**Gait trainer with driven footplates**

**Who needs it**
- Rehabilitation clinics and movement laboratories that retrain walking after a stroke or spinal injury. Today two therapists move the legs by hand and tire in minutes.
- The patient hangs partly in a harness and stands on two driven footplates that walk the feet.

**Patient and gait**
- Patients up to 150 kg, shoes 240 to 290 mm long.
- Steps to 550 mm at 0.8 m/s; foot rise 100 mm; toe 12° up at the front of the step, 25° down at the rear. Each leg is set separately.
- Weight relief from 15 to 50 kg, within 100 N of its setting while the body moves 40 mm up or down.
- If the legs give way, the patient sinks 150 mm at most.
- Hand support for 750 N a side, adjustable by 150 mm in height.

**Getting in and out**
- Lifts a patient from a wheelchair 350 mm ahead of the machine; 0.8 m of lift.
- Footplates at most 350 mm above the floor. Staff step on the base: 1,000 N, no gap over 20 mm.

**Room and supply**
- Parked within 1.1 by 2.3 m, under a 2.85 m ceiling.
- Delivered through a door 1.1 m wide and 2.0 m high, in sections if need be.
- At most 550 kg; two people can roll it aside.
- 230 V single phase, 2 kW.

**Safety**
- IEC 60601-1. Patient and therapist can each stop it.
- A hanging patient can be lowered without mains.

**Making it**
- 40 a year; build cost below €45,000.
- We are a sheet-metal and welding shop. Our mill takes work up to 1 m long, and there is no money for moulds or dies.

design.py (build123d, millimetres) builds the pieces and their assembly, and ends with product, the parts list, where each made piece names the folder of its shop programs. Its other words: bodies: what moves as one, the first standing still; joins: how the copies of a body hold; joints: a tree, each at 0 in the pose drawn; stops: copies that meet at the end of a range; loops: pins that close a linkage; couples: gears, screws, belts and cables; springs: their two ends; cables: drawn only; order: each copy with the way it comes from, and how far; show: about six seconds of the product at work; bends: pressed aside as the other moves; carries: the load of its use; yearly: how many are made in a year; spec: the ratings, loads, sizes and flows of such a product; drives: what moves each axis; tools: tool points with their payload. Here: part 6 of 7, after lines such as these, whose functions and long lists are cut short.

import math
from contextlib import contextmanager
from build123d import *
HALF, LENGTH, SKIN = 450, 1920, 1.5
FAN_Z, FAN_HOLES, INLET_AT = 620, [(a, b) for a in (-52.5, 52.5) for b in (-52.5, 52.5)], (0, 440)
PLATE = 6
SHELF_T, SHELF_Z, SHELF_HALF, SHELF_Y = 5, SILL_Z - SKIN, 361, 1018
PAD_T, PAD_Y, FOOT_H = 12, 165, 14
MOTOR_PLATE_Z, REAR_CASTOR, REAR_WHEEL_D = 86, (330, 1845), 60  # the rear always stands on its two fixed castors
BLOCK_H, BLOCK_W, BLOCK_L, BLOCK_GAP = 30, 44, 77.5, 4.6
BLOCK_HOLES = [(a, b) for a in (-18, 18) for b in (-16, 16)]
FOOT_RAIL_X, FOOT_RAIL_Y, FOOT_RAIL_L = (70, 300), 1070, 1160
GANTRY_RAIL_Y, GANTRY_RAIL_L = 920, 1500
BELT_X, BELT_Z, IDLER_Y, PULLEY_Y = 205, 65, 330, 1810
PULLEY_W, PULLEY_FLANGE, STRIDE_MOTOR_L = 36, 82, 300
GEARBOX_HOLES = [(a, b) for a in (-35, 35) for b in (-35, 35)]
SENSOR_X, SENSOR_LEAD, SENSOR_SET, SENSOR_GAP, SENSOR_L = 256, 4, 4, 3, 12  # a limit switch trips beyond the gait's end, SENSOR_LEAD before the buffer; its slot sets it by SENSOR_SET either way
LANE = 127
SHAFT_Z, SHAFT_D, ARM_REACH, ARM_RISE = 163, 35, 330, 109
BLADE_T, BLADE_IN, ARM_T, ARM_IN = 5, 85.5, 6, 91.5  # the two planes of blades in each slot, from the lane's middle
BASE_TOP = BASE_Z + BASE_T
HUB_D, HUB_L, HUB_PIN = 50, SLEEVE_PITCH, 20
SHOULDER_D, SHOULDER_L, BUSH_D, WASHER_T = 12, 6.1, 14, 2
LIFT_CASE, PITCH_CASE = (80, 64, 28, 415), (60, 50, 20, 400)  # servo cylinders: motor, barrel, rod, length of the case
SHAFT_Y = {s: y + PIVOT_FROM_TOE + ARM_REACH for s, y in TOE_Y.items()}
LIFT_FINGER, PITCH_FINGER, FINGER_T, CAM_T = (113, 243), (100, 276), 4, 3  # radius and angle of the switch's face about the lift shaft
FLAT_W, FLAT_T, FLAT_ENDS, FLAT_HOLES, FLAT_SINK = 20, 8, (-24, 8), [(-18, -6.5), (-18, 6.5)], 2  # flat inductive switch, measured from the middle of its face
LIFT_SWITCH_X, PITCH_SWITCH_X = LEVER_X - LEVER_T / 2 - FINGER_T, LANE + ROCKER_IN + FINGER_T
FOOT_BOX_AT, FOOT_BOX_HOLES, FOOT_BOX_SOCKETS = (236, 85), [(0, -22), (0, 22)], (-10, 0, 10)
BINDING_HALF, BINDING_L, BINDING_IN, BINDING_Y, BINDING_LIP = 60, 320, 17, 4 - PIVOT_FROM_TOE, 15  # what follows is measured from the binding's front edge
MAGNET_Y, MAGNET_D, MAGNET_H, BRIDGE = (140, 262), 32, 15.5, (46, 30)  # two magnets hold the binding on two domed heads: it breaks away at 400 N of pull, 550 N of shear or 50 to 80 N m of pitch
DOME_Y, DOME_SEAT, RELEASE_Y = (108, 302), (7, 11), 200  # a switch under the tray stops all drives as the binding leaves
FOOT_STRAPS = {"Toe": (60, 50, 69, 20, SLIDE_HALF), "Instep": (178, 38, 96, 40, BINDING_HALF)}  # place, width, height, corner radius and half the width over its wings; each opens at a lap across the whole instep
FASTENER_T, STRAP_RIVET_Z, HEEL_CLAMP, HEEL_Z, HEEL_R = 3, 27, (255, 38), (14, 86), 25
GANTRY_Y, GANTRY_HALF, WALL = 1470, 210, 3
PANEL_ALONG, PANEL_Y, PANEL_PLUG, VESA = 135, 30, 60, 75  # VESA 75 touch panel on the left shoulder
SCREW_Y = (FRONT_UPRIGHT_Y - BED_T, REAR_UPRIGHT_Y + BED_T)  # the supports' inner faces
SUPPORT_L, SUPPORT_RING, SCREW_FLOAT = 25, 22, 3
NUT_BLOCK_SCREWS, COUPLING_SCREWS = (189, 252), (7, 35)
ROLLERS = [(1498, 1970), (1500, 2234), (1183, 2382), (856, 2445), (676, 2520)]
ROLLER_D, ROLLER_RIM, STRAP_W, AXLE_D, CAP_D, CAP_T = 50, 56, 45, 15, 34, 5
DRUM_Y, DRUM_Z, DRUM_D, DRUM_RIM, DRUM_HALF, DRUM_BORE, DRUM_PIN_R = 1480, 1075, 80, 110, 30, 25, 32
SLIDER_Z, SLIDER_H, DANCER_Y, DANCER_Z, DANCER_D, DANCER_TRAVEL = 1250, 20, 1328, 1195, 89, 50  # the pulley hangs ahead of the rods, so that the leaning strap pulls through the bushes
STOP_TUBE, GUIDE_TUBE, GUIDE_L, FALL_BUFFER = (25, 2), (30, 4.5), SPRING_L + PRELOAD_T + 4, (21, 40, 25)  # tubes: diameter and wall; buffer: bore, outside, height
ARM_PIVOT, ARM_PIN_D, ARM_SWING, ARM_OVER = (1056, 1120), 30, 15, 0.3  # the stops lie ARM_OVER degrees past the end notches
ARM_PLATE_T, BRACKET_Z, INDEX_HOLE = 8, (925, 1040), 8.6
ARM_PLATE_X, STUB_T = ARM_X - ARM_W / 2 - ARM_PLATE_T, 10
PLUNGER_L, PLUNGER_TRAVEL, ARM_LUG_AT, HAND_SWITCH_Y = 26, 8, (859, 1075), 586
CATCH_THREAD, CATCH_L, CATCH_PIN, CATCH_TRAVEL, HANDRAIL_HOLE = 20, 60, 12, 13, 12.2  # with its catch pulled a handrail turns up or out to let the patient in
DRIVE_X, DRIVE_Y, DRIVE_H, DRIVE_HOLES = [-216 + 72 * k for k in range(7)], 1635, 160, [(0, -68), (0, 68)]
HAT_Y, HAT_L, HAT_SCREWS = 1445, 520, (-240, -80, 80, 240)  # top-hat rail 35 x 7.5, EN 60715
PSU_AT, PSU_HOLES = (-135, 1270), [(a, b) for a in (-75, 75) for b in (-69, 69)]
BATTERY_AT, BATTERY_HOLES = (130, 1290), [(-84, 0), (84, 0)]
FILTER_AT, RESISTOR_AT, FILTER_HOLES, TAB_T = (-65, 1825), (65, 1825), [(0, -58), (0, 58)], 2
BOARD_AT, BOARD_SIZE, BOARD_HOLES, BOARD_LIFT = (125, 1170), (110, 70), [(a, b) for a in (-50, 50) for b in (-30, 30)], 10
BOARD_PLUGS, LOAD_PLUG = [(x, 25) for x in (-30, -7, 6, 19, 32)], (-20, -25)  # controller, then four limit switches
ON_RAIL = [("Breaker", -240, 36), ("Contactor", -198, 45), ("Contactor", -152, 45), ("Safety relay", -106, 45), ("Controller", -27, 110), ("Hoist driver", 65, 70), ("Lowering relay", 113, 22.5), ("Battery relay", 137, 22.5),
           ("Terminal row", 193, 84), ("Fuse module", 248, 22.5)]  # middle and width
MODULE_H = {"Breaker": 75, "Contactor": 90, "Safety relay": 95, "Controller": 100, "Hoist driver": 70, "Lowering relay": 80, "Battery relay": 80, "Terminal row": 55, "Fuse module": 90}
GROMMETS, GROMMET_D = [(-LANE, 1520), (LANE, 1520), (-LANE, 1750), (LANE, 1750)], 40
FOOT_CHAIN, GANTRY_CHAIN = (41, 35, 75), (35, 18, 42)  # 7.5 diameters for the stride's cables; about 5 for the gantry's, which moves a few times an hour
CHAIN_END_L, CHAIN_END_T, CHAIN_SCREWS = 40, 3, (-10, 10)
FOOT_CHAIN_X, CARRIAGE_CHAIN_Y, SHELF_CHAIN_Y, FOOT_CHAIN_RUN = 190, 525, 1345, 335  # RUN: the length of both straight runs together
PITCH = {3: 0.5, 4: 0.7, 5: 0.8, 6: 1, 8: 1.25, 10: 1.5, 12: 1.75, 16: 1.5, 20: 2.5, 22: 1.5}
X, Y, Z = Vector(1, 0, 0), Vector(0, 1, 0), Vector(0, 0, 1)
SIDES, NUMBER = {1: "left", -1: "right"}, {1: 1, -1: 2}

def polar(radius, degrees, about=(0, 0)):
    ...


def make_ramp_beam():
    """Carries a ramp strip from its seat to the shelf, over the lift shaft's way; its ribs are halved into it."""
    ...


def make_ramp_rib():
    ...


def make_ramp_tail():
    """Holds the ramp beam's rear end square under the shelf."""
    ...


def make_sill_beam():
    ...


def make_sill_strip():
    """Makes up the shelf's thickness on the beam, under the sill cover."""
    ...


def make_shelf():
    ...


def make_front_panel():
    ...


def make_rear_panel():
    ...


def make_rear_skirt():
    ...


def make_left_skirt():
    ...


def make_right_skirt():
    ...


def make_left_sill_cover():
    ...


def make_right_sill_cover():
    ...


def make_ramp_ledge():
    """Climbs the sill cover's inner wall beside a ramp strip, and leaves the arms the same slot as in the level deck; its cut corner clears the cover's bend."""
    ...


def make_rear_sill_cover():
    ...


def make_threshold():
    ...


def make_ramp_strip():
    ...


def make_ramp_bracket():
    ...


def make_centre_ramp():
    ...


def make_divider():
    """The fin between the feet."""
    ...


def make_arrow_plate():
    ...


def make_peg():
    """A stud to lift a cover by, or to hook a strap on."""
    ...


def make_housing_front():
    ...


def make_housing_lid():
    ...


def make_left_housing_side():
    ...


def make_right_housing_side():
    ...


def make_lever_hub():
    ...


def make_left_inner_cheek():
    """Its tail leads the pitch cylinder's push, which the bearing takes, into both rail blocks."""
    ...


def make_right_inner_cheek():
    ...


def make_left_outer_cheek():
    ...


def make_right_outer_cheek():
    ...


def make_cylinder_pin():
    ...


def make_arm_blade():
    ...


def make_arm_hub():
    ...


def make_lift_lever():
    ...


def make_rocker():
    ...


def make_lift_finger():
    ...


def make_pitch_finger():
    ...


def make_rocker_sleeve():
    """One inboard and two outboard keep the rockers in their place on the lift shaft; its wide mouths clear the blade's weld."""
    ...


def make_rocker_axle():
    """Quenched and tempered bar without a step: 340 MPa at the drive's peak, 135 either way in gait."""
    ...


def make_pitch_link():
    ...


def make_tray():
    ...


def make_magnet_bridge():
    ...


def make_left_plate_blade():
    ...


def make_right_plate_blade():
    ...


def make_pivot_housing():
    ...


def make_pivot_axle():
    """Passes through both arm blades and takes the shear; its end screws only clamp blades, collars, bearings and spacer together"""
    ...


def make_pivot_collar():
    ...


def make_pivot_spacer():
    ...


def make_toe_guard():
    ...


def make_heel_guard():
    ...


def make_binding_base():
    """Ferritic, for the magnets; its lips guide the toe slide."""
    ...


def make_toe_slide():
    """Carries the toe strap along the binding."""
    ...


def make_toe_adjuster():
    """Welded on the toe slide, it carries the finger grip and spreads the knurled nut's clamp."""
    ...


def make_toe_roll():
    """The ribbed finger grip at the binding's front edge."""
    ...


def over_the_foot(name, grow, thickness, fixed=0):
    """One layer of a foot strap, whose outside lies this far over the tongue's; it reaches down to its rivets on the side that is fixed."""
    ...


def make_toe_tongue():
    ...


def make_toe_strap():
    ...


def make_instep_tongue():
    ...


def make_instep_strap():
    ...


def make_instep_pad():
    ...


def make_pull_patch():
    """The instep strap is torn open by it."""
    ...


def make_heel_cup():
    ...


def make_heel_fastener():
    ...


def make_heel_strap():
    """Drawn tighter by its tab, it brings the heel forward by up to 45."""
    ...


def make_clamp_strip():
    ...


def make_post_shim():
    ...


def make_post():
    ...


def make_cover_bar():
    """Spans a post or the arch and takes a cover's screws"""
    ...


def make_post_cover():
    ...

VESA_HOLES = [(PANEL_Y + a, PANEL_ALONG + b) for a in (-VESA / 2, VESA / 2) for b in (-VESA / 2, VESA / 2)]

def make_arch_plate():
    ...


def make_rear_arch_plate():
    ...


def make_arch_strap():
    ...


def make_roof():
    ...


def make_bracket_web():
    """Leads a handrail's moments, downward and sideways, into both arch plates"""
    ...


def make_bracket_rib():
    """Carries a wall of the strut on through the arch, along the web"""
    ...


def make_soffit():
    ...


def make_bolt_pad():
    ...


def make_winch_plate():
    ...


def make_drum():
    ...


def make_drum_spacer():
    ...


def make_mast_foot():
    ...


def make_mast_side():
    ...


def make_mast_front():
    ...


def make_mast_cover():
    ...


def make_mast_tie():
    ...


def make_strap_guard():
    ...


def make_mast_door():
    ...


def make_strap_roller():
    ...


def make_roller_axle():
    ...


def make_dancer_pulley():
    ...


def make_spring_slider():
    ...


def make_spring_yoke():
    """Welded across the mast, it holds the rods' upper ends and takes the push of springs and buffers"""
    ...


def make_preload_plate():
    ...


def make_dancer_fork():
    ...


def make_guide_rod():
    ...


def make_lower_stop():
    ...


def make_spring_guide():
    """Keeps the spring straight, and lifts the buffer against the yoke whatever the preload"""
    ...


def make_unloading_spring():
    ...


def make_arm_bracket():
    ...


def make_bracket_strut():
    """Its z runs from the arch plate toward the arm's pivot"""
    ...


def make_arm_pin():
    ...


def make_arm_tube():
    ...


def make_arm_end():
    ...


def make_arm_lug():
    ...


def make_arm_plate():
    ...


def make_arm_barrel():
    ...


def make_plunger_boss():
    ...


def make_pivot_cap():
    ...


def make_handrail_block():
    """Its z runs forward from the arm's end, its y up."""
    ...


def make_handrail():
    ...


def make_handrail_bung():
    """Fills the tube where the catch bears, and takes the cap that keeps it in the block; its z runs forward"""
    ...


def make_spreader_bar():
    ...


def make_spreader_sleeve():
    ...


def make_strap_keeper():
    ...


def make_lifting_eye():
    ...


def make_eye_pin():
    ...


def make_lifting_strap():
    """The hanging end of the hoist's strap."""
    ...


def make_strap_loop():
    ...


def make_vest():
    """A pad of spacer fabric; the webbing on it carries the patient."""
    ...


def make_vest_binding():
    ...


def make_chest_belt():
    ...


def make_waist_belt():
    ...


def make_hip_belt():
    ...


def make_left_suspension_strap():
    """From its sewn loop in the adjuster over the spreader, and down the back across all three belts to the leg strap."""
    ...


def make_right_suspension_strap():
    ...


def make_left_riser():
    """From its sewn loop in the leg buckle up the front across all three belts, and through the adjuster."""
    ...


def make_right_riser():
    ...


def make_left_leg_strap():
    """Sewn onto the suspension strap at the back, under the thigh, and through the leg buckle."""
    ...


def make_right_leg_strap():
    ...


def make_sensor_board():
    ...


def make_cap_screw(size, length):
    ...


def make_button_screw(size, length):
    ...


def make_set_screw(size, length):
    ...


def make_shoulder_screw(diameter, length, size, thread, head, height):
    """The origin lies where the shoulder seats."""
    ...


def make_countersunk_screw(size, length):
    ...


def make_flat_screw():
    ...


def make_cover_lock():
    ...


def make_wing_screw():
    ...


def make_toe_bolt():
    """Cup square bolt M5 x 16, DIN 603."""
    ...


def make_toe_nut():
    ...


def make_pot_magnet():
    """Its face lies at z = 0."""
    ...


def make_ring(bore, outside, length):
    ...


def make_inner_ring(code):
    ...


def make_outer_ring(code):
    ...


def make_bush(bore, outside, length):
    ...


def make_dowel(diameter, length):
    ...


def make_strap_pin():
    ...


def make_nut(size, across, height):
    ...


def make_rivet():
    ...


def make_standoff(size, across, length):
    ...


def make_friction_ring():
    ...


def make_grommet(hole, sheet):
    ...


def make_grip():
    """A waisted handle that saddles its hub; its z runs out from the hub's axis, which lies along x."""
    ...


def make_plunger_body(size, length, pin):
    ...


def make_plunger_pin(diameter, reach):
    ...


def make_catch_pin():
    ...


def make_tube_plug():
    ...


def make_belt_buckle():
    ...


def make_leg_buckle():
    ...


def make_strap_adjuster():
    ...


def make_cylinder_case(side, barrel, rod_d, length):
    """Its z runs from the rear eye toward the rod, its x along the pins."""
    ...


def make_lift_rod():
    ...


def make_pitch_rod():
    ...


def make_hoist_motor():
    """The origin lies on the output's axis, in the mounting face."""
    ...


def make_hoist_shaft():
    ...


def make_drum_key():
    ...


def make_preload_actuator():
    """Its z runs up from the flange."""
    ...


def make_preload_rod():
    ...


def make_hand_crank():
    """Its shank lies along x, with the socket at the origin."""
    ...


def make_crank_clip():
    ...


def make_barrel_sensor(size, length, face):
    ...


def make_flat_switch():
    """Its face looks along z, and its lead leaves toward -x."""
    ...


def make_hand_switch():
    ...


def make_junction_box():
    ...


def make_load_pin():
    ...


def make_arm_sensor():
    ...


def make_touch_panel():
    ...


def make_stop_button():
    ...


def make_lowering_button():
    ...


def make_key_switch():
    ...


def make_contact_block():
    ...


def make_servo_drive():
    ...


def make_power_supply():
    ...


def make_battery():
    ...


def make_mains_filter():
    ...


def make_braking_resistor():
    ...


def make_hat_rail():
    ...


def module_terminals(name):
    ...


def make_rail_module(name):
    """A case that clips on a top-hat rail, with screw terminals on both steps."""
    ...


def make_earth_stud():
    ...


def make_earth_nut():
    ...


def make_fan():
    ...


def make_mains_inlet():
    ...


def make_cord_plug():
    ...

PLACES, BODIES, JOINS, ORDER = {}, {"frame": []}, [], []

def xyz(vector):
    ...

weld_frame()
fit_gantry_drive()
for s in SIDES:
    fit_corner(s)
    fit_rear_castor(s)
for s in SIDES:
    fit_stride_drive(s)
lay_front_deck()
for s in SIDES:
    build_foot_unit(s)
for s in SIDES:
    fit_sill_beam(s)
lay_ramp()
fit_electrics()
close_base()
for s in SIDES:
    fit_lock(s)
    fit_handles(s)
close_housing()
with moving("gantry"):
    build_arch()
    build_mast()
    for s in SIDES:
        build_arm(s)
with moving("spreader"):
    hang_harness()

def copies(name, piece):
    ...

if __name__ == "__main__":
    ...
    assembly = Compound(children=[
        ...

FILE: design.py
        *copies("Lift lever", make_lift_lever()),  # Lift lever
        *copies("Lift finger", make_lift_finger()),  # Lift finger
        *copies("Flat switch", make_flat_switch()),  # Flat switch
        *copies("Rocker sleeve", make_rocker_sleeve()),  # Rocker sleeve
        *copies("Arm blade", make_arm_blade()),  # Arm blade
        *copies("Bush 20x23x12", make_bush(20, 23, 12)),  # Bush 20x23x12
        *copies("Rocker axle", make_rocker_axle()),  # Rocker axle
        *copies("Pitch cylinder", make_cylinder_case(*PITCH_CASE)),  # Pitch cylinder
        *copies("Pitch rod", make_pitch_rod()),  # Pitch rod
        *copies("Rocker", make_rocker()),  # Rocker
        *copies("Pitch finger", make_pitch_finger()),  # Pitch finger
        *copies("Set screw M6x6", make_set_screw(6, 6)),  # Set screw M6x6
        *copies("Bush 35x39x12", make_bush(35, 39, 12)),  # Bush 35x39x12
        *copies("Arm hub", make_arm_hub()),  # Arm hub
        *copies("Hub pin", make_dowel(10, HUB_D)),  # Hub pin
        *copies("Pitch link", make_pitch_link()),  # Pitch link
        *copies("Bearing 6205 inner ring", make_inner_ring("6205")),  # Bearing 6205 inner ring
        *copies("Bearing 6205 outer ring", make_outer_ring("6205")),  # Bearing 6205 outer ring
        *copies("Left inner cheek", make_left_inner_cheek()),  # Left inner cheek
        *copies("Left outer cheek", make_left_outer_cheek()),  # Left outer cheek
        *copies("Cap screw M8x25", make_cap_screw(8, 25)),  # Cap screw M8x25
        *copies("Cylinder pin", make_cylinder_pin()),  # Cylinder pin
        *copies("Tray", make_tray()),  # Tray
        *copies("Left plate blade", make_left_plate_blade()),  # Left plate blade
        *copies("Right plate blade", make_right_plate_blade()),  # Right plate blade
        *copies("Magnet bridge", make_magnet_bridge()),  # Magnet bridge
        *copies("Pot magnet", make_pot_magnet()),  # Pot magnet
        *copies("Pivot spacer", make_pivot_spacer()),  # Pivot spacer
        *copies("Pivot housing", make_pivot_housing()),  # Pivot housing
        *copies("Bearing 6002 inner ring", make_inner_ring("6002")),  # Bearing 6002 inner ring
        *copies("Bearing 6002 outer ring", make_outer_ring("6002")),  # Bearing 6002 outer ring
        *copies("Pivot collar", make_pivot_collar()),  # Pivot collar
        *copies("Countersunk screw M6x16", make_countersunk_screw(6, 16)),  # Countersunk screw M6x16
        *copies("Button screw M3x6", make_button_screw(3, 6)),  # Button screw M3x6
        *copies("Binding base", make_binding_base()),  # Binding base
        *copies("Toe tongue", make_toe_tongue()),  # Toe tongue
        *copies("Toe fastener", over_the_foot("Toe", FASTENER_T, FASTENER_T)),  # Toe fastener
        *copies("Toe strap", make_toe_strap()),  # Toe strap
        *copies("Clamp strip", make_clamp_strip()),  # Clamp strip
        *copies("Rivet", make_rivet()),  # Rivet
        *copies("Instep tongue", make_instep_tongue()),  # Instep tongue
        *copies("Instep pad", make_instep_pad()),  # Instep pad
        *copies("Instep fastener", over_the_foot("Instep", FASTENER_T, FASTENER_T)),  # Instep fastener
        *copies("Instep strap", make_instep_strap()),  # Instep strap
        *copies("Pull patch", make_pull_patch()),  # Pull patch
        *copies("Heel cup", make_heel_cup()),  # Heel cup
        *copies("Heel fastener", make_heel_fastener()),  # Heel fastener
        *copies("Heel strap", make_heel_strap()),  # Heel strap
        *copies("Toe slide", make_toe_slide()),  # Toe slide
        *copies("Toe adjuster", make_toe_adjuster()),  # Toe adjuster
        *copies("Toe roll", make_toe_roll()),  # Toe roll
        *copies("Toe bolt", make_toe_bolt()),  # Toe bolt
        *copies("Toe nut", make_toe_nut()),  # Toe nut
        *copies("Pivot axle", make_pivot_axle()),  # Pivot axle
        *copies("Pivot screw", make_flat_screw()),  # Pivot screw
        *copies("Short link screw", make_shoulder_screw(SHOULDER_D, SHOULDER_L, 8, BLADE_T, 18, 1.5)),  # Short link screw
        *copies("Toe guard", make_toe_guard()),  # Toe guard
        *copies("Heel guard", make_heel_guard()),  # Heel guard
        *copies("Peg", make_peg()),  # Peg
        *copies("Button screw M4x8", make_button_screw(4, 8)),  # Button screw M4x8
        *copies("Button screw M4x6", make_button_screw(4, 6)),  # Button screw M4x6
        *copies("Set screw M6x12", make_set_screw(6, 12)),  # Set screw M6x12
        *copies("Lift cylinder", make_cylinder_case(*LIFT_CASE)),  # Lift cylinder
        *copies("Lift rod", make_lift_rod()),  # Lift rod
        *copies("Right inner cheek", make_right_inner_cheek()),  # Right inner cheek
        *copies("Right outer cheek", make_right_outer_cheek()),  # Right outer cheek
        *copies("Sill beam", make_sill_beam()),  # Sill beam
        *copies("Sill strip", make_sill_strip()),  # Sill strip
        *copies("Centre ramp", make_centre_ramp()),  # Centre ramp
        *copies("Divider", make_divider()),  # Divider
        *copies("Cap screw M4x40", make_cap_screw(4, 40)),  # Cap screw M4x40
        *copies("Ramp beam", make_ramp_beam()),  # Ramp beam
        *copies("Ramp rib", make_ramp_rib()),  # Ramp rib
        *copies("Ramp tail", make_ramp_tail()),  # Ramp tail
        *copies("Shelf", make_shelf()),  # Shelf
        *copies("Ramp bracket", make_ramp_bracket()),  # Ramp bracket
        *copies("Shelf grommet", make_grommet(GROMMET_D, SHELF_T)),  # Shelf grommet
        *copies("Button screw M4x12", make_button_screw(4, 12)),  # Button screw M4x12
        *copies("Button screw M5x14", make_button_screw(5, 14)),  # Button screw M5x14
        *copies("Ramp strip", make_ramp_strip()),  # Ramp strip
        *copies("Cover lock", make_cover_lock()),  # Cover lock
        *copies("Servo drive", make_servo_drive()),  # Servo drive
        *copies("Power supply", make_power_supply()),  # Power supply
        *copies("Battery", make_battery()),  # Battery
        *copies("Mains filter", make_mains_filter()),  # Mains filter
        *copies("Braking resistor", make_braking_resistor()),  # Braking resistor
        *copies("Top-hat rail", make_hat_rail()),  # Top-hat rail
        *copies("Breaker", make_rail_module("Breaker")),  # Breaker
        *copies("Contactor", make_rail_module("Contactor")),  # Contactor
        *copies("Safety relay", make_rail_module("Safety relay")),  # Safety relay
        *copies("Controller", make_rail_module("Controller")),  # Controller
        *copies("Hoist driver", make_rail_module("Hoist driver")),  # Hoist driver
        *copies("Lowering relay", make_rail_module("Lowering relay")),  # Lowering relay
        *copies("Battery relay", make_rail_module("Battery relay")),  # Battery relay
        *copies("Terminal row", make_rail_module("Terminal row")),  # Terminal row
        *copies("Fuse module", make_rail_module("Fuse module")),  # Fuse module
        *copies("Board standoff", make_standoff(3, 5.5, BOARD_LIFT)),  # Board standoff
        *copies("Sensor board", make_sensor_board()),  # Sensor board
        *copies("Left sill cover", make_left_sill_cover()),  # Left sill cover
        *copies("Ramp ledge", make_ramp_ledge()),  # Ramp ledge
        *copies("Rear sill cover", make_rear_sill_cover()),  # Rear sill cover
        *copies("Right sill cover", make_right_sill_cover()),  # Right sill cover
        *copies("Front panel", make_front_panel()),  # Front panel
        *copies("Threshold", make_threshold()),  # Threshold
        *copies("Left skirt", make_left_skirt()),  # Left skirt
        *copies("Rear skirt", make_rear_skirt()),  # Rear skirt
        *copies("Arrow plate", make_arrow_plate()),  # Arrow plate
        *copies("Right skirt", make_right_skirt()),  # Right skirt
        *copies("Rear panel", make_rear_panel()),  # Rear panel
        *copies("Friction ring", make_friction_ring()),  # Friction ring
        *copies("Lever hub", make_lever_hub()),  # Lever hub
        *copies("Grip", make_grip()),  # Grip
        *copies("Cap screw M10x130", make_cap_screw(10, 130)),  # Cap screw M10x130
        *copies("Left housing side", make_left_housing_side()),  # Left housing side
        *copies("Earth stud", make_earth_stud()),  # Earth stud
        *copies("Earth nut", make_earth_nut()),  # Earth nut
        *copies("Right housing side", make_right_housing_side()),  # Right housing side
        *copies("Housing front", make_housing_front()),  # Housing front
        *copies("Housing lid", make_housing_lid()),  # Housing lid
        *copies("Fan", make_fan()),  # Fan
        *copies("Mains inlet", make_mains_inlet()),  # Mains inlet
        *copies("Button screw M3x10", make_button_screw(3, 10)),  # Button screw M3x10
        *copies("Nut M3", make_nut(3, 5.5, 4)),  # Nut M3
        *copies("Cord plug", make_cord_plug()),  # Cord plug
        *copies("Roof", make_roof()),  # Roof
        *copies("Winch plate", make_winch_plate()),  # Winch plate
        *copies("Bolt pad", make_bolt_pad()),  # Bolt pad
        *copies("Bracket web", make_bracket_web()),  # Bracket web
        *copies("Bracket rib", make_bracket_rib()),  # Bracket rib
        *copies("Arch plate", make_arch_plate()),  # Arch plate
        *copies("Rear arch plate", make_rear_arch_plate()),  # Rear arch plate
        *copies("Cover bar", make_cover_bar()),  # Cover bar
        *copies("Post", make_post()),  # Post
        *copies("Arm bracket", make_arm_bracket()),  # Arm bracket
        *copies("Arch strap", make_arch_strap()),  # Arch strap
        *copies("Arm pin", make_arm_pin()),  # Arm pin
        *copies("Bracket strut", make_bracket_strut()),  # Bracket strut
        *copies("Drum", make_drum()),  # Drum
        *copies("Set screw M10x10", make_set_screw(10, 10)),  # Set screw M10x10
        *copies("Hoist motor", make_hoist_motor()),  # Hoist motor
        *copies("Hoist motor shaft", make_hoist_shaft()),  # Hoist motor shaft
        *copies("Bearing 6805 inner ring", make_inner_ring("6805")),  # Bearing 6805 inner ring
        *copies("Bearing 6805 outer ring", make_outer_ring("6805")),  # Bearing 6805 outer ring
        *copies("Drum key", make_drum_key()),  # Drum key
        *copies("Drum spacer", make_drum_spacer()),  # Drum spacer
        *copies("Cap screw M8x16", make_cap_screw(8, 16)),  # Cap screw M8x16
        *copies("Strap pin", make_strap_pin()),  # Strap pin
        *copies("Junction box", make_junction_box()),  # Junction box
        *copies("Button screw M8x10", make_button_screw(8, 10)),  # Button screw M8x10
        *copies("Touch panel", make_touch_panel()),  # Touch panel
        *copies("Stop button", make_stop_button()),  # Stop button
        *copies("Contact block", make_contact_block()),  # Contact block
        *copies("Key switch", make_key_switch()),  # Key switch
        *copies("Lowering button", make_lowering_button()),  # Lowering button
        *copies("Lead grommet", make_grommet(12, WALL)),  # Lead grommet
        *copies("Arch grommet", make_grommet(22.3, WALL)),  # Arch grommet
        *copies("Crank clip", make_crank_clip()),  # Crank clip
        *copies("Hand crank", make_hand_crank()),  # Hand crank
        *copies("Soffit", make_soffit()),  # Soffit
        *copies("Post shim", make_post_shim()),  # Post shim
        *copies("Button screw M8x14", make_button_screw(8, 14)),  # Button screw M8x14
        *copies("Post cover", make_post_cover()),  # Post cover
        *copies("Mast foot", make_mast_foot()),  # Mast foot
        *copies("Mast front", make_mast_front()),  # Mast front
        *copies("Mast side", make_mast_side()),  # Mast side
        *copies("Spring yoke", make_spring_yoke()),  # Spring yoke
        *copies("Mast tie", make_mast_tie()),  # Mast tie
        *copies("Strap guard", make_strap_guard()),  # Strap guard
        *copies("Distance sensor", make_barrel_sensor(12, 30, 16)),  # Distance sensor
        *copies("Lower stop", make_lower_stop()),  # Lower stop
        *copies("Spring slider", make_spring_slider()),  # Spring slider
        *copies("Dancer fork", make_dancer_fork()),  # Dancer fork
        *copies("Bush 20x23x20", make_bush(20, 23, 20)),  # Bush 20x23x20
        *copies("Dancer pulley", make_dancer_pulley()),  # Dancer pulley
        *copies("Bearing 6202 inner ring", make_inner_ring("6202")),  # Bearing 6202 inner ring
        *copies("Bearing 6202 outer ring", make_outer_ring("6202")),  # Bearing 6202 outer ring
        *copies("Load pin", make_load_pin()),  # Load pin
        *copies("Set screw M4x8", make_set_screw(4, 8)),  # Set screw M4x8
        *copies("Spring guide", make_spring_guide()),  # Spring guide
        *copies("Unloading spring", make_unloading_spring()),  # Unloading spring
        *copies("Preload plate", make_preload_plate()),  # Preload plate
        *copies("Fall buffer", make_ring(*FALL_BUFFER)),  # Fall buffer
        *copies("Guide rod", make_guide_rod()),  # Guide rod
        *copies("Preload actuator", make_preload_actuator()),  # Preload actuator
        *copies("Preload rod", make_preload_rod()),  # Preload rod
        *copies("Cap screw M6x16", make_cap_screw(6, 16)),  # Cap screw M6x16
        *copies("Roller axle", make_roller_axle()),  # Roller axle
        *copies("Strap roller", make_strap_roller()),  # Strap roller
        *copies("Mast door", make_mast_door()),  # Mast door
        *copies("Door key", make_wing_screw()),  # Door key
        *copies("Cap screw M12x25", make_cap_screw(12, 25)),  # Cap screw M12x25
        *copies("Mast cover", make_mast_cover()),  # Mast cover
        *copies("Thrust washer", make_ring(ARM_PIN_D + 0.2, 44, 1)),  # Thrust washer
        *copies("Arm tube", make_arm_tube()),  # Arm tube
        *copies("Arm plate", make_arm_plate()),  # Arm plate
        *copies("Arm barrel", make_arm_barrel()),  # Arm barrel
        *copies("Arm end", make_arm_end()),  # Arm end
        *copies("Plunger boss", make_plunger_boss()),  # Plunger boss
        *copies("Arm lug", make_arm_lug()),  # Arm lug
        *copies("Bush 30x34x25", make_bush(30, 34, 25)),  # Bush 30x34x25
        *copies("Plunger body", make_plunger_body(16, PLUNGER_L, 8)),  # Plunger body
        *copies("Plunger pin", make_plunger_pin(8, PLUNGER_L + PLUNGER_TRAVEL)),  # Plunger pin
        *copies("Arm sensor", make_arm_sensor()),  # Arm sensor
        *copies("Handrail block", make_handrail_block()),  # Handrail block
        *copies("Handrail", make_handrail()),  # Handrail
        *copies("Handrail bung", make_handrail_bung()),  # Handrail bung
        *copies("Tube plug", make_tube_plug()),  # Tube plug
        *copies("Pivot cap", make_pivot_cap()),  # Pivot cap
        *copies("Button screw M8x16", make_button_screw(8, 16)),  # Button screw M8x16
        *copies("Catch body", make_plunger_body(CATCH_THREAD, CATCH_L, CATCH_PIN)),  # Catch body
        *copies("Catch pin", make_catch_pin()),  # Catch pin
        *copies("Guide screw", make_shoulder_screw(10, STUB_T + 1.2, 8, ARM_PLATE_T - 1, 26, 10)),  # Guide screw
        *copies("Hand switch", make_hand_switch()),  # Hand switch
        *copies("Spreader bar", make_spreader_bar()),  # Spreader bar
        *copies("Lifting eye", make_lifting_eye()),  # Lifting eye
        *copies("Eye pin", make_eye_pin()),  # Eye pin
        *copies("Cap screw M8x35", make_cap_screw(8, 35)),  # Cap screw M8x35
        *copies("Spreader sleeve", make_spreader_sleeve()),  # Spreader sleeve
        *copies("Strap keeper", make_strap_keeper()),  # Strap keeper
        *copies("Button screw M5x25", make_button_screw(5, 25)),  # Button screw M5x25
        *copies("Strap loop", make_strap_loop()),  # Strap loop
        *copies("Lifting strap", make_lifting_strap()),  # Lifting strap
        *copies("Vest", make_vest()),  # Vest
        *copies("Vest binding", make_vest_binding()),  # Vest binding
        *copies("Belt buckle", make_belt_buckle()),  # Belt buckle
        *copies("Chest belt", make_chest_belt()),  # Chest belt
        *copies("Waist belt", make_waist_belt()),  # Waist belt
        *copies("Hip belt", make_hip_belt()),  # Hip belt
        *copies("Leg buckle", make_leg_buckle()),  # Leg buckle
        *copies("Strap adjuster", make_strap_adjuster()),  # Strap adjuster
        *copies("Left suspension strap", make_left_suspension_strap()),  # Left suspension strap
        *copies("Left riser", make_left_riser()),  # Left riser
        *copies("Left leg strap", make_left_leg_strap()),  # Left leg strap
        *copies("Right suspension strap", make_right_suspension_strap()),  # Right suspension strap
        *copies("Right riser", make_right_riser()),  # Right riser
        *copies("Right leg strap", make_right_leg_strap()),  # Right leg strap
    ])


# ================================================================ Product

STEEL, SHEET, STRONG, C45, TEMPERED = "mild steel S235", "steel DC01", "structural steel S355", "steel C45", "alloy steel 42CrMo4"
ALLOY, ALLOY_SHEET, STAINLESS, ACETAL = "aluminium 6061-T6", "aluminium 5052-H32", "stainless steel 304", "acetal (POM)"
WHITE, BLACK, ZINC = "#ecebe8 paint", "#17181c paint", "zinc steel"

MADE = [
    (STEEL, WHITE, "Main beam, Backing bar, Cross tube, Front cross tube, Rail bearer, Front bulkhead, Rear bulkhead, Spine, Deck rib, Deck pad, Corner plate, Sill gusset, Sill lug, Sill bracket, Sill beam, Sill strip, Chain trough, Motor plate, Idler seat, Buffer lug, Rear buffer lug, Switch lug, Lift cam, Pitch cam, Foot pad, Castor pad, Screw upright, Upright gusset, Motor upright, Flap boss, Ramp bracket, Ramp seat, Ramp beam, Ramp rib, Ramp tail"),
    (SHEET, WHITE, "Left skirt, Right skirt, Rear skirt, Left sill cover, Right sill cover, Threshold, Deck strip, Ramp strip, Centre strip, Centre ramp, Ramp ledge"),
    (ALLOY_SHEET, WHITE, "Front panel, Rear panel, Rear sill cover, Housing front, Housing lid, Left housing side, Right housing side, Post cover, Soffit, Mast cover, Mast door, Toe guard, Heel guard"),
    (STEEL, WHITE, "Post, Cover bar, Arch plate, Rear arch plate, Arch strap, Roof, Bolt pad, Winch plate, Mast foot, Mast side, Mast front, Mast tie, Spring yoke, Strap guard, Arm tube, Arm end, Arm lug, Arm barrel, Plunger boss, Post blade"),
    (STEEL, ZINC, "Castor flap, Flap eye, Flap lug, Flap link, Lock tongue, Lock shaft, Spring slider, Preload plate, Dancer fork, Lower stop, Chain arm, Pivot spacer, Lift lever, Lift finger, Arm hub, Rocker, Pitch finger"),
    (STRONG, WHITE, "Skirt rib, Arm bracket, Bracket web, Bracket rib, Bracket strut, Arm pin, Arm plate"),
    (STRONG, BLACK, "Handrail, Handrail bung"),
    (STRONG, ZINC, "Lift shaft, Arm blade"),
    (C45, ZINC, "Crank shaft, Idler axle, Cylinder pin, Pivot axle, Pivot collar, Roller axle, Drum spacer"),
    (TEMPERED, ZINC, "Rocker axle"),
    (ALLOY, "aluminium", "Carriage plate, Left inner cheek, Right inner cheek, Left outer cheek, Right outer cheek, Clevis lug, Belt clamp, Clamp plate, Pivot housing, Nut block, Drum, Lever hub, Lever boss, Axle cap, Pivot cap"),
    (ALLOY_SHEET, "aluminium", "Shelf"),
    (STAINLESS, "stainless steel", "Guide rod, Tray, Left plate blade, Right plate blade, Pitch link, Magnet bridge, Toe slide, Toe adjuster, Toe roll, Peg, End washer, Clamp strip, Post shim, Nut shim, Lifting eye, Eye pin"),
    ("stainless steel 430", "stainless steel", "Binding base"),
    (ACETAL, "white plastic", "Divider, Strap roller, Dancer pulley, Spring guide, Rocker sleeve"),
    (STEEL, BLACK, "Strap keeper"),
    (ALLOY, BLACK, "Handrail block, Spreader bar"),
    (ALLOY_SHEET, BLACK, "Arrow plate"),
    ("ASA", "#17181c plastic", "Spreader sleeve"),
    ("fabric", "#15171f fabric", "Toe strap, Toe tongue, Instep tongue, Pull patch, Instep strap, Heel cup, Heel strap, Lifting strap, Strap loop, Waist belt, Chest belt, Hip belt, Left riser, Right riser, Left leg strap, Right leg strap, Left suspension strap, Right suspension strap"),
    ("felt", "#a9a8ac fabric", "Instep pad"),
    ("fabric", "#a9a8ac fabric", "Vest, Vest binding"),
    ("spring steel", "blackened steel", "Unloading spring"),
    ("FR4", "green", "Sensor board"),
]


def thread(male, size, start, end, pitch=None):
    return {"male": male, "d": size, "pitch": pitch or PITCH[size], "from": list(start), "to": list(end)}


def stud(size, length, pitch=None):
    return [thread(True, size, (0, 0, 0), (0, 0, -length), pitch)]


def tapped(size, points, z0, z1):
    return [thread(False, size, (x, y, z0), (x, y, z1)) for x, y in points]


def unit(what, grams, finish=ZINC, threads=(), material="steel", **more):
    return {"bought": what, "grams": grams, "material": material, "finish": finish, **({"threads": list(threads)} if threads else {}), **more}


def plastic(what, grams, finish="black plastic", threads=()):
    return unit(what, grams, finish, threads, "PA6")


def standoff(size, length, grams):
    return unit(f"male-female hexagon standoff M{size} x {length} + 5", grams, threads=stud(size, 5) + tapped(size, [(0, 0)], length, length - 1.6 * size - 2))


GUIDE, CASTOR, PLUNGER = "profile rail and carriage 20, standard, 17.8 kN", "swivel castor, top plate 60 x 60, 50 x 20 nylon, heavy duty 200 kg", "index plunger M16x1.5, pin 8, travel 8, no rest position"
CATCH = "long index plunger M20x1.5, hardened pin 12, travel 13, no rest position"
BED_RESIN = "filled epoxy levelling resin for machine guideways, 150 MPa, cast in place"
FIXED_CASTOR = "fixed castor, top plate 60 x 60, 60 x 20 nylon, heavy duty 250 kg"
STRIDE_MOTOR = "servo motor 230 V 1 kW 3000 rpm with brake, absolute encoder and planetary gearbox 7:1"
LIFT_UNIT = "electric cylinder actuator 7 kN, stroke 50, servo motor 230 V 1 kW with brake and absolute encoder, gear 4:1, ball screw of lead 10"
PITCH_UNIT = "electric cylinder actuator 3.15 kN, stroke 75, servo motor 230 V 600 W with brake and absolute encoder, gear 3:1, ball screw of lead 10"
GANTRY_MOTOR = "servo motor 230 V 400 W 3000 rpm, flange 60, with brake and absolute encoder"
HOIST_MOTOR = "worm gear motor 24 V 250 W, 90 N m at 10.5 rpm, self-locking, with brake, encoder and geared end switches; a crank pushed on its tail lifts the brake"
PRELOAD_UNIT = "linear actuator 24 V 5 A, 2 kN, stroke 170, self-locking, with front flange, end switches, position sensor and built-in driver"
BALL_SCREW, MOTOR_PAINT = "ball screw and nut 20 x 5, thread 1170 long, 15.2 kN", "#2b2d31 paint"
STRIDE_END = BELT_Z - PULLEY_W / 2 + 0.2 - MOTOR_PLATE_Z - PLATE
FIXED_SUPPORT, SCREW_END = "flanged fixed support bearing unit for a ball screw, bore 15, paired angular contact bearings, 7.6 kN axial", SCREW_Y[1] - SCREW_Y[0] + SUPPORT_L

BOUGHT = {
    **{name: {"bought": {"Cap": "ISO4762", "Button": "ISO7380", "Set": "ISO4026", "Countersunk": "ISO10642"}[name.split()[0]] + " " + name.split()[2], **({"finish": "stainless steel"} if "Button" in name else {})} for name in PLACES if " screw M" in name},
    **{name: {"bought": "BEARING " + name.split()[1]} for name in PLACES if name.startswith("Bearing")},
    **{f"Bush {a}x{b}x{c}": unit(f"wrapped composite bush {a} x {b} x {c}", round((b * b - a * a) * c * 0.006)) for a, b, c in ((20, 23, 12), (20, 23, 20), (30, 34, 25), (35, 39, 12))},
    "Stop pin": {"bought": "ISO2338 8x40"}, "Lock pin": {"bought": "ISO2338 6x14"}, "Strap pin": unit("pull-out dowel pin 8 m6 x 70 with M5 thread, hardened, ISO 8735", 26, "steel"),
    "Hub pin": unit("spring pin 10 x 50, ISO 8752", 20, "blackened steel"), "Lug pin": unit("spring pin 6 x 20, ISO 8752", 3, "blackened steel"),
    "Large washer": unit("large washer 8.4 x 24 x 2, ISO 7093", 6), "Nut M3": {"bought": "ISO10511 M3"},
    "T nut": unit("T-slot nut M8 x 10, DIN 508", 12, threads=tapped(8, [(0, 0)], -6, 6)),
    "Rivet nut": unit("blind rivet nut M5 x 12, small countersunk head", 2, threads=tapped(5, [(0, 0)], -5.5, -12), set=True),
    **{f"{name} chain end": plastic(f"end bracket with strain relief comb, and half the links, of an energy chain {w} x {h}, bend radius {r}", grams) for name, (w, h, r), grams in (("Foot", FOOT_CHAIN, 190), ("Gantry", GANTRY_CHAIN, 100))},
    "Clinch nut M5": {"bought": "CLINCH M5"}, "Rivet": {"bought": "RIVET 4x7"}, "Friction ring": {"bought": "ORING 20x2.5"},
    "Link bush": unit("flanged composite bush 12 x 14 x 6", 3),
    "Thrust washer": unit("PTFE washer 30 x 44 x 1", 2, "white plastic", material="PTFE"),
    "Link screw": unit("ultra-low head shoulder screw 12 x 6, M8 x 8", 10, threads=stud(8, 8)),
    "Short link screw": unit("ultra-low head shoulder screw 12 x 6, M8x1 x 5", 9, threads=stud(8, BLADE_T, 1)),  # flush in its blade, to pass the deck's slot
    "Guide screw": unit("knurled head shoulder screw 10 x 11, M8 x 7", 30, "blackened steel", stud(8, ARM_PLATE_T - 1)),
    "Flap bolt": unit("shoulder screw 16 x 80, M12, ISO 7379", 175, "blackened steel", stud(12, 18)),
    "Pivot screw": unit("ultra-low head screw M10 x 14, head 20", 12, threads=stud(10, 14)),
    "Cover lock": unit("triangle head screw M5 x 8", 5, "brass", stud(5, 8), "brass"),
    "Door key": unit("wing screw M6 x 8", 20, threads=stud(6, 8)),
    "Board standoff": standoff(3, BOARD_LIFT, 2),
    "Stride buffer": unit("elastomer impact buffer 40 x 40, 150 J in 20 mm, stud M8", 75, "black rubber", stud(8, 10), "rubber"),
    "Gantry buffer": unit("rubber buffer 20 x 20, stud M6", 16, "black rubber", stud(6, 8), "rubber"),
    "Shelf grommet": unit("rubber grommet for a 40 hole in 5 mm", 8, "black rubber", material="rubber"),
    "Arch grommet": unit("rubber grommet for a 22 hole in 3 mm", 3, "black rubber", material="rubber"),
    "Lead grommet": unit("membrane grommet for a 12 hole in 3 mm", 1, "black rubber", material="rubber"),
    "Levelling foot": unit("levelling foot with locking patch, fixed base M10 x 32, base 40, 300 kg", 45, "black plastic", [thread(True, 10, (0, 0, FOOT_H), (0, 0, FOOT_H + 32))]),
    "Castor plate": unit(CASTOR, 86), "Castor fork": unit(CASTOR, 93), "Castor wheel": plastic(CASTOR, 40, "white plastic"),
    "Fixed castor": unit(FIXED_CASTOR, 140), "Fixed castor wheel": plastic(FIXED_CASTOR, 60, "white plastic"),
    "Grip": plastic("waisted handle 135 with saddle and through hole for M10", 70, "#26272e plastic"),
    "Plunger body": unit(PLUNGER, 35, threads=stud(16, PLUNGER_L)), "Plunger pin": unit(PLUNGER, 35, "black plastic"),
    **{f"{name} fastener": unit(f"sew-on hook-and-loop tape, {width} wide, 10 N/cm2 in shear", 5, "#15171f fabric", material="fabric") for name, (_, width, *_) in FOOT_STRAPS.items()},
    "Heel fastener": unit("sew-on hook-and-loop tape, 72 wide, 10 N/cm2 in shear", 5, "#15171f fabric", material="fabric"),
    "Toe bolt": unit("cup square bolt M5 x 16, DIN 603, stainless", 5, "stainless steel", [thread(True, 5, (0, 0, -4), (0, 0, -16))], "stainless steel"),
    "Toe nut": unit("flat knurled nut M5, DIN 467, stainless", 10, "stainless steel", tapped(5, [(0, 0)], 0, 5), "stainless steel"),
    "Pot magnet": unit("neodymium pot magnet 32 x 7 with threaded bush M6, 200 N on 3 mm sheet", 42, threads=tapped(6, [(0, 0)], -MAGNET_H, -6)),
    "Catch body": unit(CATCH, 100, threads=stud(CATCH_THREAD, CATCH_L, 1.5)), "Catch pin": unit(CATCH, 85),
    "Tube plug": plastic("ribbed domed tube plug for 35 x 4", 9),
    "Belt buckle": unit("cam buckle for 50 mm webbing, 5 kN", 85, "chrome"), "Leg buckle": unit("quick-release harness buckle with friction bar for 45 mm webbing, 9 kN", 90, "chrome"), "Strap adjuster": unit("friction bar adjuster for 45 mm webbing, 9 kN", 45, "chrome"),
    "Foot rail": unit(GUIDE, round(2.21 * FOOT_RAIL_L), "steel"), "Gantry rail": unit(GUIDE, round(2.21 * GANTRY_RAIL_L), "steel"),
    "Foot rail bed": unit(BED_RESIN, 80, "dark grey plastic", material="resin"), "Gantry rail bed": unit(BED_RESIN, 105, "dark grey plastic", material="resin"), "Support bed": unit(BED_RESIN, 5, "dark grey plastic", material="resin"),
    "Rail block": unit(GUIDE, 300, "steel", tapped(5, [(b, a) for a, b in BLOCK_HOLES], BLOCK_H, BLOCK_H - 7.5)),
    "Stride motor": unit(STRIDE_MOTOR, 6400, MOTOR_PAINT, tapped(6, GEARBOX_HOLES, 0, 13)), "Stride motor shaft": unit(STRIDE_MOTOR, 300, "steel", tapped(6, [(0, 0)], STRIDE_END, STRIDE_END + 14)),
    "Drive pulley": unit("timing pulley HTD 8M, 30 teeth, 30 mm belt, bore 22, keyway", 360, "aluminium", material="aluminium"),
    "Belt": unit("timing belt HTD 8M, 30 wide, 3200 long, 400 teeth", 460, "black rubber", material="rubber", flexible=True),
    "Idler pulley": unit("timing belt idler HTD 8M, 30 teeth, 30 mm belt, flanged, with a 47 seat for two 6204", 230, "aluminium", material="aluminium"),

    "Lift cylinder": unit(LIFT_UNIT, 7000, MOTOR_PAINT), "Lift rod": unit(LIFT_UNIT, 1000, "chrome"),
    "Pitch cylinder": unit(PITCH_UNIT, 4400, MOTOR_PAINT), "Pitch rod": unit(PITCH_UNIT, 500, "chrome"),
    "Ball screw": unit(BALL_SCREW, 2700, "steel", [thread(True, 15, (0, 0, SCREW_END - 2), (0, 0, SCREW_END + 10), 1)]), "Ball nut": unit(BALL_SCREW, 330, "steel"),
    "Screw support": unit("flanged floating support bearing unit for a ball screw, bore 15", 300, "blackened steel"),
    "Fixed support": unit(FIXED_SUPPORT, 290, "blackened steel"), "Fixed support rings": unit(FIXED_SUPPORT, 40, "steel"),
    "Lock nut": unit("bearing lock nut M15x1, self-locking", 15, "blackened steel", [thread(False, 15, (0, 0, 0), (0, 0, 8), 1)]),
    "Coupling": unit("Oldham coupling with set screws, bores 12 and 14, 10 N m, for 2 mm of offset", 75, "aluminium", [thread(False, 5, (0, -6, z), (0, -17, z)) for z in COUPLING_SCREWS], "aluminium"),
    "Gantry motor": unit(GANTRY_MOTOR, 1600, MOTOR_PAINT), "Gantry motor shaft": unit(GANTRY_MOTOR, 70, "steel"),
    "Hoist motor": unit(HOIST_MOTOR, 5200, MOTOR_PAINT), "Hoist motor shaft": unit(HOIST_MOTOR, 510, "steel"),
    "Limit switch": unit("inductive limit switch M8x1, range 6 on all metals, 24 V, 2 kHz, NC", 20, "chrome", stud(8, SENSOR_L, 1)),
    "Switch nut": unit("thin nut M8x1, ISO 8675", 3, threads=[thread(False, 8, (0, 0, 0), (0, 0, 4), 1)]),
    "Flat switch": plastic("flat inductive switch 32 x 20 x 8, range 8 on all metals, 24 V, 1 kHz, NO and NC", 20, "yellow plastic"),
    "Foot junction": plastic("junction block 24 V that puts three switches in series, M8 sockets", 35, "light grey plastic"),
    "Distance sensor": unit("laser distance sensor M12x1, 50 to 200 mm, 24 V, 0 to 10 V", 30, "chrome", stud(12, 30, 1)),
    "Preload actuator": unit(PRELOAD_UNIT, 2000, MOTOR_PAINT), "Preload rod": unit(PRELOAD_UNIT, 400, "chrome", tapped(8, [(0, 0)], 0, 18)),
    "Fall buffer": unit("polyurethane spring 40 x 21 x 25, 90 Shore A, 5 kN at 7 mm", 28, "#c0281e rubber", material="rubber"),
    "Hand crank": unit("hand crank with 8 mm hexagon socket, radius 50", 170), "Crank clip": plastic("snap clip for a 10 mm rod", 3),
    "Drum key": unit("parallel key 8 x 7 x 50, DIN 6885 A", 21, "steel"),
    "Hand switch": plastic("patient's stop switch on a screw clip for a 35 tube, 24 V, NC", 35),
    "Junction box": plastic("fieldbus junction box 24 V with 14 fused sockets: analogue inputs, Ethernet, actuator; bridge and contacts passed through", 220, "light grey plastic"),
    "Load pin": unit("load pin 15 x 70, 10 kN, strain gauge bridge 350 ohm", 95, "stainless steel"),
    "Arm sensor": plastic("inclination sensor 24 V, 0 to 10 V, stud M6", 25, threads=stud(6, ARM_PLATE_T)),
    "Touch panel": plastic("touch panel 10 inch, 24 V 12 W, VESA 75", 1200, "#77787c plastic", tapped(4, [(a - PANEL_Y, b - PANEL_ALONG) for a, b in VESA_HOLES], 0, 8)),
    "Stop button": plastic("emergency stop button 22 mm, 40 mm head, twist release", 45, "#c0281e plastic", stud(22, 20)),
    "Lowering button": plastic("push button 22 mm, momentary, guarded", 25, "yellow plastic", stud(22, 20)),
    "Key switch": unit("key switch 22 mm, 2 positions, maintained", 60, "chrome", stud(22, 20)),
    "Contact block": plastic("contact block with mounting collar 22 mm, two contacts, 24 V 3 A", 30, threads=tapped(22, [(0, 0)], 0, 19)),
    "Servo drive": plastic("servo drive 230 V 1 kW, 18 A peak, EtherCAT, with DC link terminals, braking chopper, ready contact, safe torque off and safe brake output", 1000, "#3a3d44 plastic"),
    "Power supply": unit("enclosed power supply 230 V to 24 V 600 W, 25 A, medical, with a separate battery charger output behind a blocking diode", 980, "aluminium", material="aluminium"),
    "Battery": plastic("sealed lead battery pack 24 V 5 Ah with 25 A fuse", 3800),
    "Mains filter": unit("mains filter 230 V 16 A, medical", 350), "Braking resistor": unit("braking resistor 50 ohm 200 W with thermal cut-out", 400, "aluminium", material="aluminium"),
    "Top-hat rail": unit("top-hat rail 35 x 7.5, 520 long, EN 60715", 185),
    "Breaker": plastic("circuit breaker with residual current trip 230 V, 2 poles, C16, 30 mA", 220, "light grey plastic"), "Contactor": plastic("contactor 230 V 18 A, coil 24 V", 330, "light grey plastic"),
    "Safety relay": plastic("safety relay 24 V, two channels, with muting input, instant and delayed contacts 6 A", 320, "yellow plastic"), "Controller": plastic("motion controller 24 V 15 W, EtherCAT, with inputs and outputs", 650, "#3a3d44 plastic"),
    "Hoist driver": plastic("DC motor driver 24 V 30 A, with encoder input and brake output", 280, "#2f5d8a plastic"), "Terminal row": plastic("row of 16 double-deck rail terminals, three of them for earth, 24 A", 220, "light grey plastic"),
    "Fan": plastic("axial fan 120 x 120 x 25, 24 V 4 W, 135 m3/h", 150, threads=tapped(4, FAN_HOLES, 0, 25)),
    "Mains inlet": plastic("IEC appliance inlet C20 with switch, 230 V 16 A", 60), "Cord plug": plastic("IEC connector C19 with moulded strain relief, 230 V 16 A", 50),
    "Earth lug": unit("crimp ring terminal M5 for the earth wire", 2, "brass", material="brass"),
    "Earth stud": {"bought": "STUD M5x10"}, "Earth nut": unit("serrated flange nut M5, DIN 6923", 2, threads=tapped(5, [(0, 0)], 0, 5)),
    "Fuse module": plastic("electronic fuse module 24 V, 6 channels, each set from 1 to 10 A", 150, "light grey plastic"), "Lowering relay": plastic("changeover relay, 3 poles 30 A, coil 24 V", 120, "light grey plastic"),
    "Battery relay": plastic("power relay, 2 poles 30 A DC, normally open, coil 24 V", 110, "light grey plastic"),
}


def cable(diameter, finish, *runs):
    """Each run is a body and its points; the direction at a point is that of the line through its neighbours."""
    marks = [(body, Vector(point)) for body, *points in runs for point in points]
    ways = [b - a for (_, a), (_, b) in zip(marks[:1] + marks, marks[1:] + marks[-1:])]
    return {"d": diameter, "finish": finish, "through": [[body, xyz(point), xyz(way.normalized())] for (body, point), way in zip(marks, ways)]}


def terminal(name, pole, row=1, number=0):
    """A screw terminal of a module on the top-hat rail; row 1 is the rear one."""
    x = [x for module, x, _ in ON_RAIL if module == name][number]
    return Vector(x + module_terminals(name)[pole], HAT_Y + 35 * row, SHELF_Z + MODULE_H[name] - 18)


def lead(diameter, a, b, height, finish="black rubber"):
    """From one upward terminal over to another."""
    a, b = Vector(a), Vector(b)
    way = Vector(b.X - a.X, b.Y - a.Y, 0).normalized() * min(30, (b - a).length / 4)
    return cable(diameter, finish, ("frame", a, (a.X, a.Y, height - 22), Vector(a.X, a.Y, height) + way, Vector(b.X, b.Y, height) - way, (b.X, b.Y, height - 22), b))


def down_through(start, grommet, shift, height):
    """From a terminal over to a grommet in the shelf, and through it."""
    (x0, y0, _), x, y = start, grommet[0] + shift[0], grommet[1] + shift[1]
    return [start, (x0, y0, height - 25), ((x0 + x) / 2, (y0 + y) / 2, height), (x, y, height - 40), (x, y, SHELF_Z + 15), (x, y, SHELF_Z - 16)]


def in_chain(x, fixed, carried, run):
    """The way through an energy chain whose ends are at (y, z) and whose loop faces the front: its points on the frame, and those on the moving body."""
    (y0, z0), (y1, z1), half = fixed, carried, CHAIN_END_L / 2
    bend, radius, middle = (y0 + y1 - CHAIN_END_L - run) / 2, abs(z1 - z0) / 2, (z0 + z1) / 2
    loop = [(x, *polar(radius, 180 + k * math.copysign(30, z0 - z1), (bend, middle))) for k in range(-3, 4)]
    return [(x, y0 + half, z0), (x, y0 - half, z0), (x, bend + 15, z0), *loop[:3]], [*loop[3:], (x, bend + 15, z1), (x, y1 - half, z1), (x, y1 + half, z1)]


def strap_way():
    r, dancer, pulley = ROLLER_D / 2 + 1.2, DANCER_D / 2 + 1.2, (DANCER_Y, DANCER_Z)
    wraps = [("gantry", (DRUM_Y, DRUM_Z), DRUM_D / 2 + 1.2, (0,)), ("gantry", ROLLERS[0], r, (0, 58, 116, 172)), ("slider", pulley, dancer, (-8, -50, -95, -145, -193)), ("gantry", ROLLERS[1], r, (-13, 27, 65)),
             ("gantry", ROLLERS[2], r, (76,)), ("gantry", ROLLERS[3], r, (250,)), ("gantry", ROLLERS[4], r, (53, 95, 138, 180))]
    ways = lambda k, angle: polar(1, angle + (-90 if k in (2, 5) else 90))
    return [[body, xyz((0, *polar(radius, angle, centre))), xyz((0, *ways(k, angle)))] for k, (body, centre, radius, angles) in enumerate(wraps) for angle in angles]


GREY, ORANGE, BLUE, GREEN, YELLOW = "#8b8a84 rubber", "#d9671e rubber", "#2f5d8a rubber", "green rubber", "#d8b92a rubber"
DRIVE_TOP, DRIVE_MAINS_Y, DRIVE_MOTOR_Y = SHELF_Z + DRIVE_H + 10, DRIVE_Y - 50, DRIVE_Y + 48
PLUGS = [Vector(BOARD_AT[0] + x, BOARD_AT[1] + y, SHELF_Z + BOARD_LIFT + 1.6) for x, y in (*BOARD_PLUGS, LOAD_PLUG)]


def shelf_wiring():
    top, (ix, iz), row, safety = DRIVE_TOP, INLET_AT, "Terminal row", lambda pole, side: terminal("Safety relay", pole, side)
    on_case = lambda place, depth, height, x=0: Vector(place[0] + x, place[1] - depth / 2 + 10, SHELF_Z + height + 10)
    supply, battery, mains = (lambda x: on_case(PSU_AT, 124, 41, x)), (lambda x: on_case(BATTERY_AT, 98, 95, x)), (lambda x: on_case(FILTER_AT, 100, 45, x))
    cables = [
        cable(8, "black rubber", ("frame", (ix, LENGTH + 53, iz - 16), (ix, LENGTH + 75, iz - 20), (10, LENGTH + 100, iz - 70), (60, 2010, 200), (250, 2010, 12), (448, 2014, 4), (537, 2090, 4), (559, 2201, 4), (426, 2316, 4))),
        cable(8, "black rubber", ("frame", (ix, LENGTH - 28, iz), (ix, LENGTH - 70, iz), mains(10) + Z * 50, mains(10))),
        lead(8, mains(-10), terminal("Breaker", 0), 530), lead(7, terminal("Breaker", 0, -1), terminal("Contactor", 0, -1), 420),
        lead(7, terminal("Contactor", 0), terminal("Contactor", 0, 1, 1), 420), lead(7, terminal("Contactor", -1, 1, 1), (DRIVE_X[0] - 10, DRIVE_MAINS_Y, top), 505),
        lead(6, terminal("Breaker", -1, -1), supply(-10), 430), lead(7, supply(0), battery(-10), 445), lead(7, supply(10), terminal("Fuse module", 0, -1), 475),
        lead(7, battery(10), terminal("Battery relay", 0, -1), 440), lead(7, terminal("Battery relay", 0), terminal("Hoist driver", -2), 440), lead(3, safety(2, 1), terminal("Battery relay", 1), 465),
        lead(7, battery(0), terminal("Lowering relay", 0, -1), 450), lead(7, terminal("Hoist driver", -1), terminal("Lowering relay", 0), 410),
        lead(7, terminal("Fuse module", 0), terminal(row, 12, -1), 430), lead(3, terminal(row, 0, -1), terminal("Lowering relay", 1, -1), 400),
        lead(4, terminal(row, 2, -1), terminal("Controller", -1, -1), 425), lead(4, terminal("Controller", 0, -1), safety(5, -1), 420), lead(4, terminal("Controller", -2, -1), terminal("Hoist driver", 0, -1), 415),
        lead(5, safety(3, 1), terminal(row, 0), 450), lead(3, safety(4, 1), terminal("Hoist driver", 0), 425), lead(5, terminal("Fuse module", 2, -1), safety(4, -1), 455),
        *[lead(3, safety(1 - k, -1), terminal("Contactor", -1, -1, k), 435 - 15 * k) for k in (0, 1)], lead(4, safety(0, 1), (DRIVE_X[0] - 4, DRIVE_Y + 20, top - 18), 560, YELLOW),
        lead(6, terminal(row, 10), (DRIVE_X[-1] + 4, DRIVE_Y, top - 18), 520), lead(5, terminal("Controller", 0), (DRIVE_X[0], DRIVE_Y - 20, top - 18), 540, BLUE),
        lead(5, terminal("Controller", 5, -1), PLUGS[0], 460), lead(4, terminal(row, 6, -1), PLUGS[-1], 490), lead(6, (DRIVE_X[-1] + 10, DRIVE_MOTOR_Y, top), on_case(RESISTOR_AT, 100, 30), 520),
        cable(4, "black rubber", ("frame", terminal("Fuse module", 1), terminal("Fuse module", 1) + Z * 185, (100, 1800, FAN_Z - 50), (59, LENGTH - 15, FAN_Z - 30))),
    ]
    for a, b in zip(DRIVE_X, DRIVE_X[1:]):  # mains, DC link, bus with 24 V, and safe torque off, from drive to drive
        cables += [*[lead(7, (a + 10, y, top), (b - 10, y, top), top + 34) for y in (DRIVE_MAINS_Y, DRIVE_MOTOR_Y)], *[lead(d, (a + 4, y, top - 18), (b - 4, y, top - 18), top + 30, finish) for d, y, finish in ((6, DRIVE_Y, BLUE), (4, DRIVE_Y + 20, YELLOW))]]
    return cables


def earth_wiring():
    (ix, iz), (frame, shelf, *covers) = INLET_AT, [[(lug * Pos(0, y, z)).position for y, z in ((38, 22), (28, 5), (18, 2.5))] for lug in PLACES["Earth lug"]]
    rise = lambda pole, row: [terminal("Terminal row", pole, row) + Z * height for height in (0, 180, 240)]
    return [cable(3, GREEN, ("frame", *points)) for points in (
        [(ix, LENGTH - 28, iz - 24), (ix, LENGTH - 42, iz - 34), *shelf],
        [*rise(13, 1), (110, 1800, 560), (60, 1885, 400), *shelf],
        [*down_through(terminal("Terminal row", 13, -1), GROMMETS[2], (10, 5), 570), (-130, 1775, 190), *frame],
        *[[*rise(14 + k % 2, 1 - k // 2 * 2), *lug] for k, lug in enumerate(covers)],
    )]


def under_sill_beam(s, shift=0):
    """From a rear grommet, past the stride motor and behind the carriage's way, to the outside of the base."""
    return [(s * x, y + shift, z) for x, y, z in ((165, 1750, 256), (250, 1750, 256), (295, 1775, 232), (325, 1785, 205), (362, 1778, 200))]


def guard_wiring(s):
    """The release switch and both guard switches of a foot unit, in series on the safety relay. The first one's lead is tied along the arm's lower edge."""
    side, y, (bx, by), z = SIDES[s], SHAFT_Y[s], FOOT_BOX_AT, BASE_TOP + 12
    carriage, arm, blade = f"{side} carriage", f"{side} arm", LANE + ARM_IN + ARM_T / 2
    about = lambda x, radius, degrees: (s * x, *polar(radius, degrees, (y, SHAFT_Z)))
    on_carriage = lambda *points: [(s * x, y + dy, height) for x, dy, height in points]
    to_box = lambda k: on_carriage(*[(bx + FOOT_BOX_SOCKETS[k], by - ahead, z) for ahead in (33, 15)])
    from_switch = lambda finger, *points: [about(x, finger[0] + FLAT_ENDS[0] - back, finger[1] + turn) for x, back, turn in points]
    lift, pitch, lead_y = LIFT_SWITCH_X - FLAT_T / 2, PITCH_SWITCH_X + FLAT_T / 2, BINDING_Y + RELEASE_Y + FLAT_ENDS[0]
    tray = [(s * (LANE + x), y - ARM_REACH + dy, SHAFT_Z + ARM_RISE + dz) for x, dy, dz in ((0, lead_y, 26), (4, lead_y - 8, 26), (18, lead_y - 13, 25), (50, -8, 22), (66, -45, 16), (69, -74, 14), (82, -88, 12), (94, -76, 10), (94.5, -52, 5))]
    edge = [about(blade, *place) for place in ((368, 164), (352, 165.2), (320, 165.6), (120, 177.3), (85, 184))]
    fixed, carried = in_chain(s * FOOT_CHAIN_X, (SHELF_CHAIN_Y, SHELF_Z - SHELF_T - FOOT_CHAIN[1] / 2 - 9), (y + CARRIAGE_CHAIN_Y, BASE_TOP + FOOT_CHAIN[1] / 2 + 9), FOOT_CHAIN_RUN)
    feed = down_through(terminal("Safety relay", 1 + NUMBER[s], -1), (s * LANE, GROMMETS[0][1]), (0, -8), 490) + [(s * 140, 1495, 257), (s * 180, 1445, 257), (s * FOOT_CHAIN_X, 1400, fixed[0][2])]
    return [
        cable(3, YELLOW, (f"{side} plate", *tray), (arm, *edge, about(blade + 9, 55, 205), about(bx - 3, 42, 245)), (carriage, *on_carriage((bx, 20, z + 5)), *to_box(1))),
        cable(3, YELLOW, (arm, *from_switch(LIFT_FINGER, (lift, 0, 0), (lift - 1, 20, 0), (lift - 8, 45, 15))), (carriage, *on_carriage((bx + 18, 18, z + 8)), *to_box(2))),
        cable(3, YELLOW, (f"{side} rocker", *from_switch(PITCH_FINGER, (pitch, 0, 0), (pitch + 2, 14, 0), (pitch + 14, 32, 8))), (carriage, *on_carriage((190, 22, z + 14), (bx - 18, 36, z + 2)), *to_box(0))),
        cable(4, YELLOW, ("frame", *feed, *fixed), (carriage, *carried, *on_carriage((194, 568, 124), (213, 583, 120), (231, 565, z + 3), (bx - 2, 520, z), (bx, by + 45, z), (bx, by + 15, z)))),
    ]
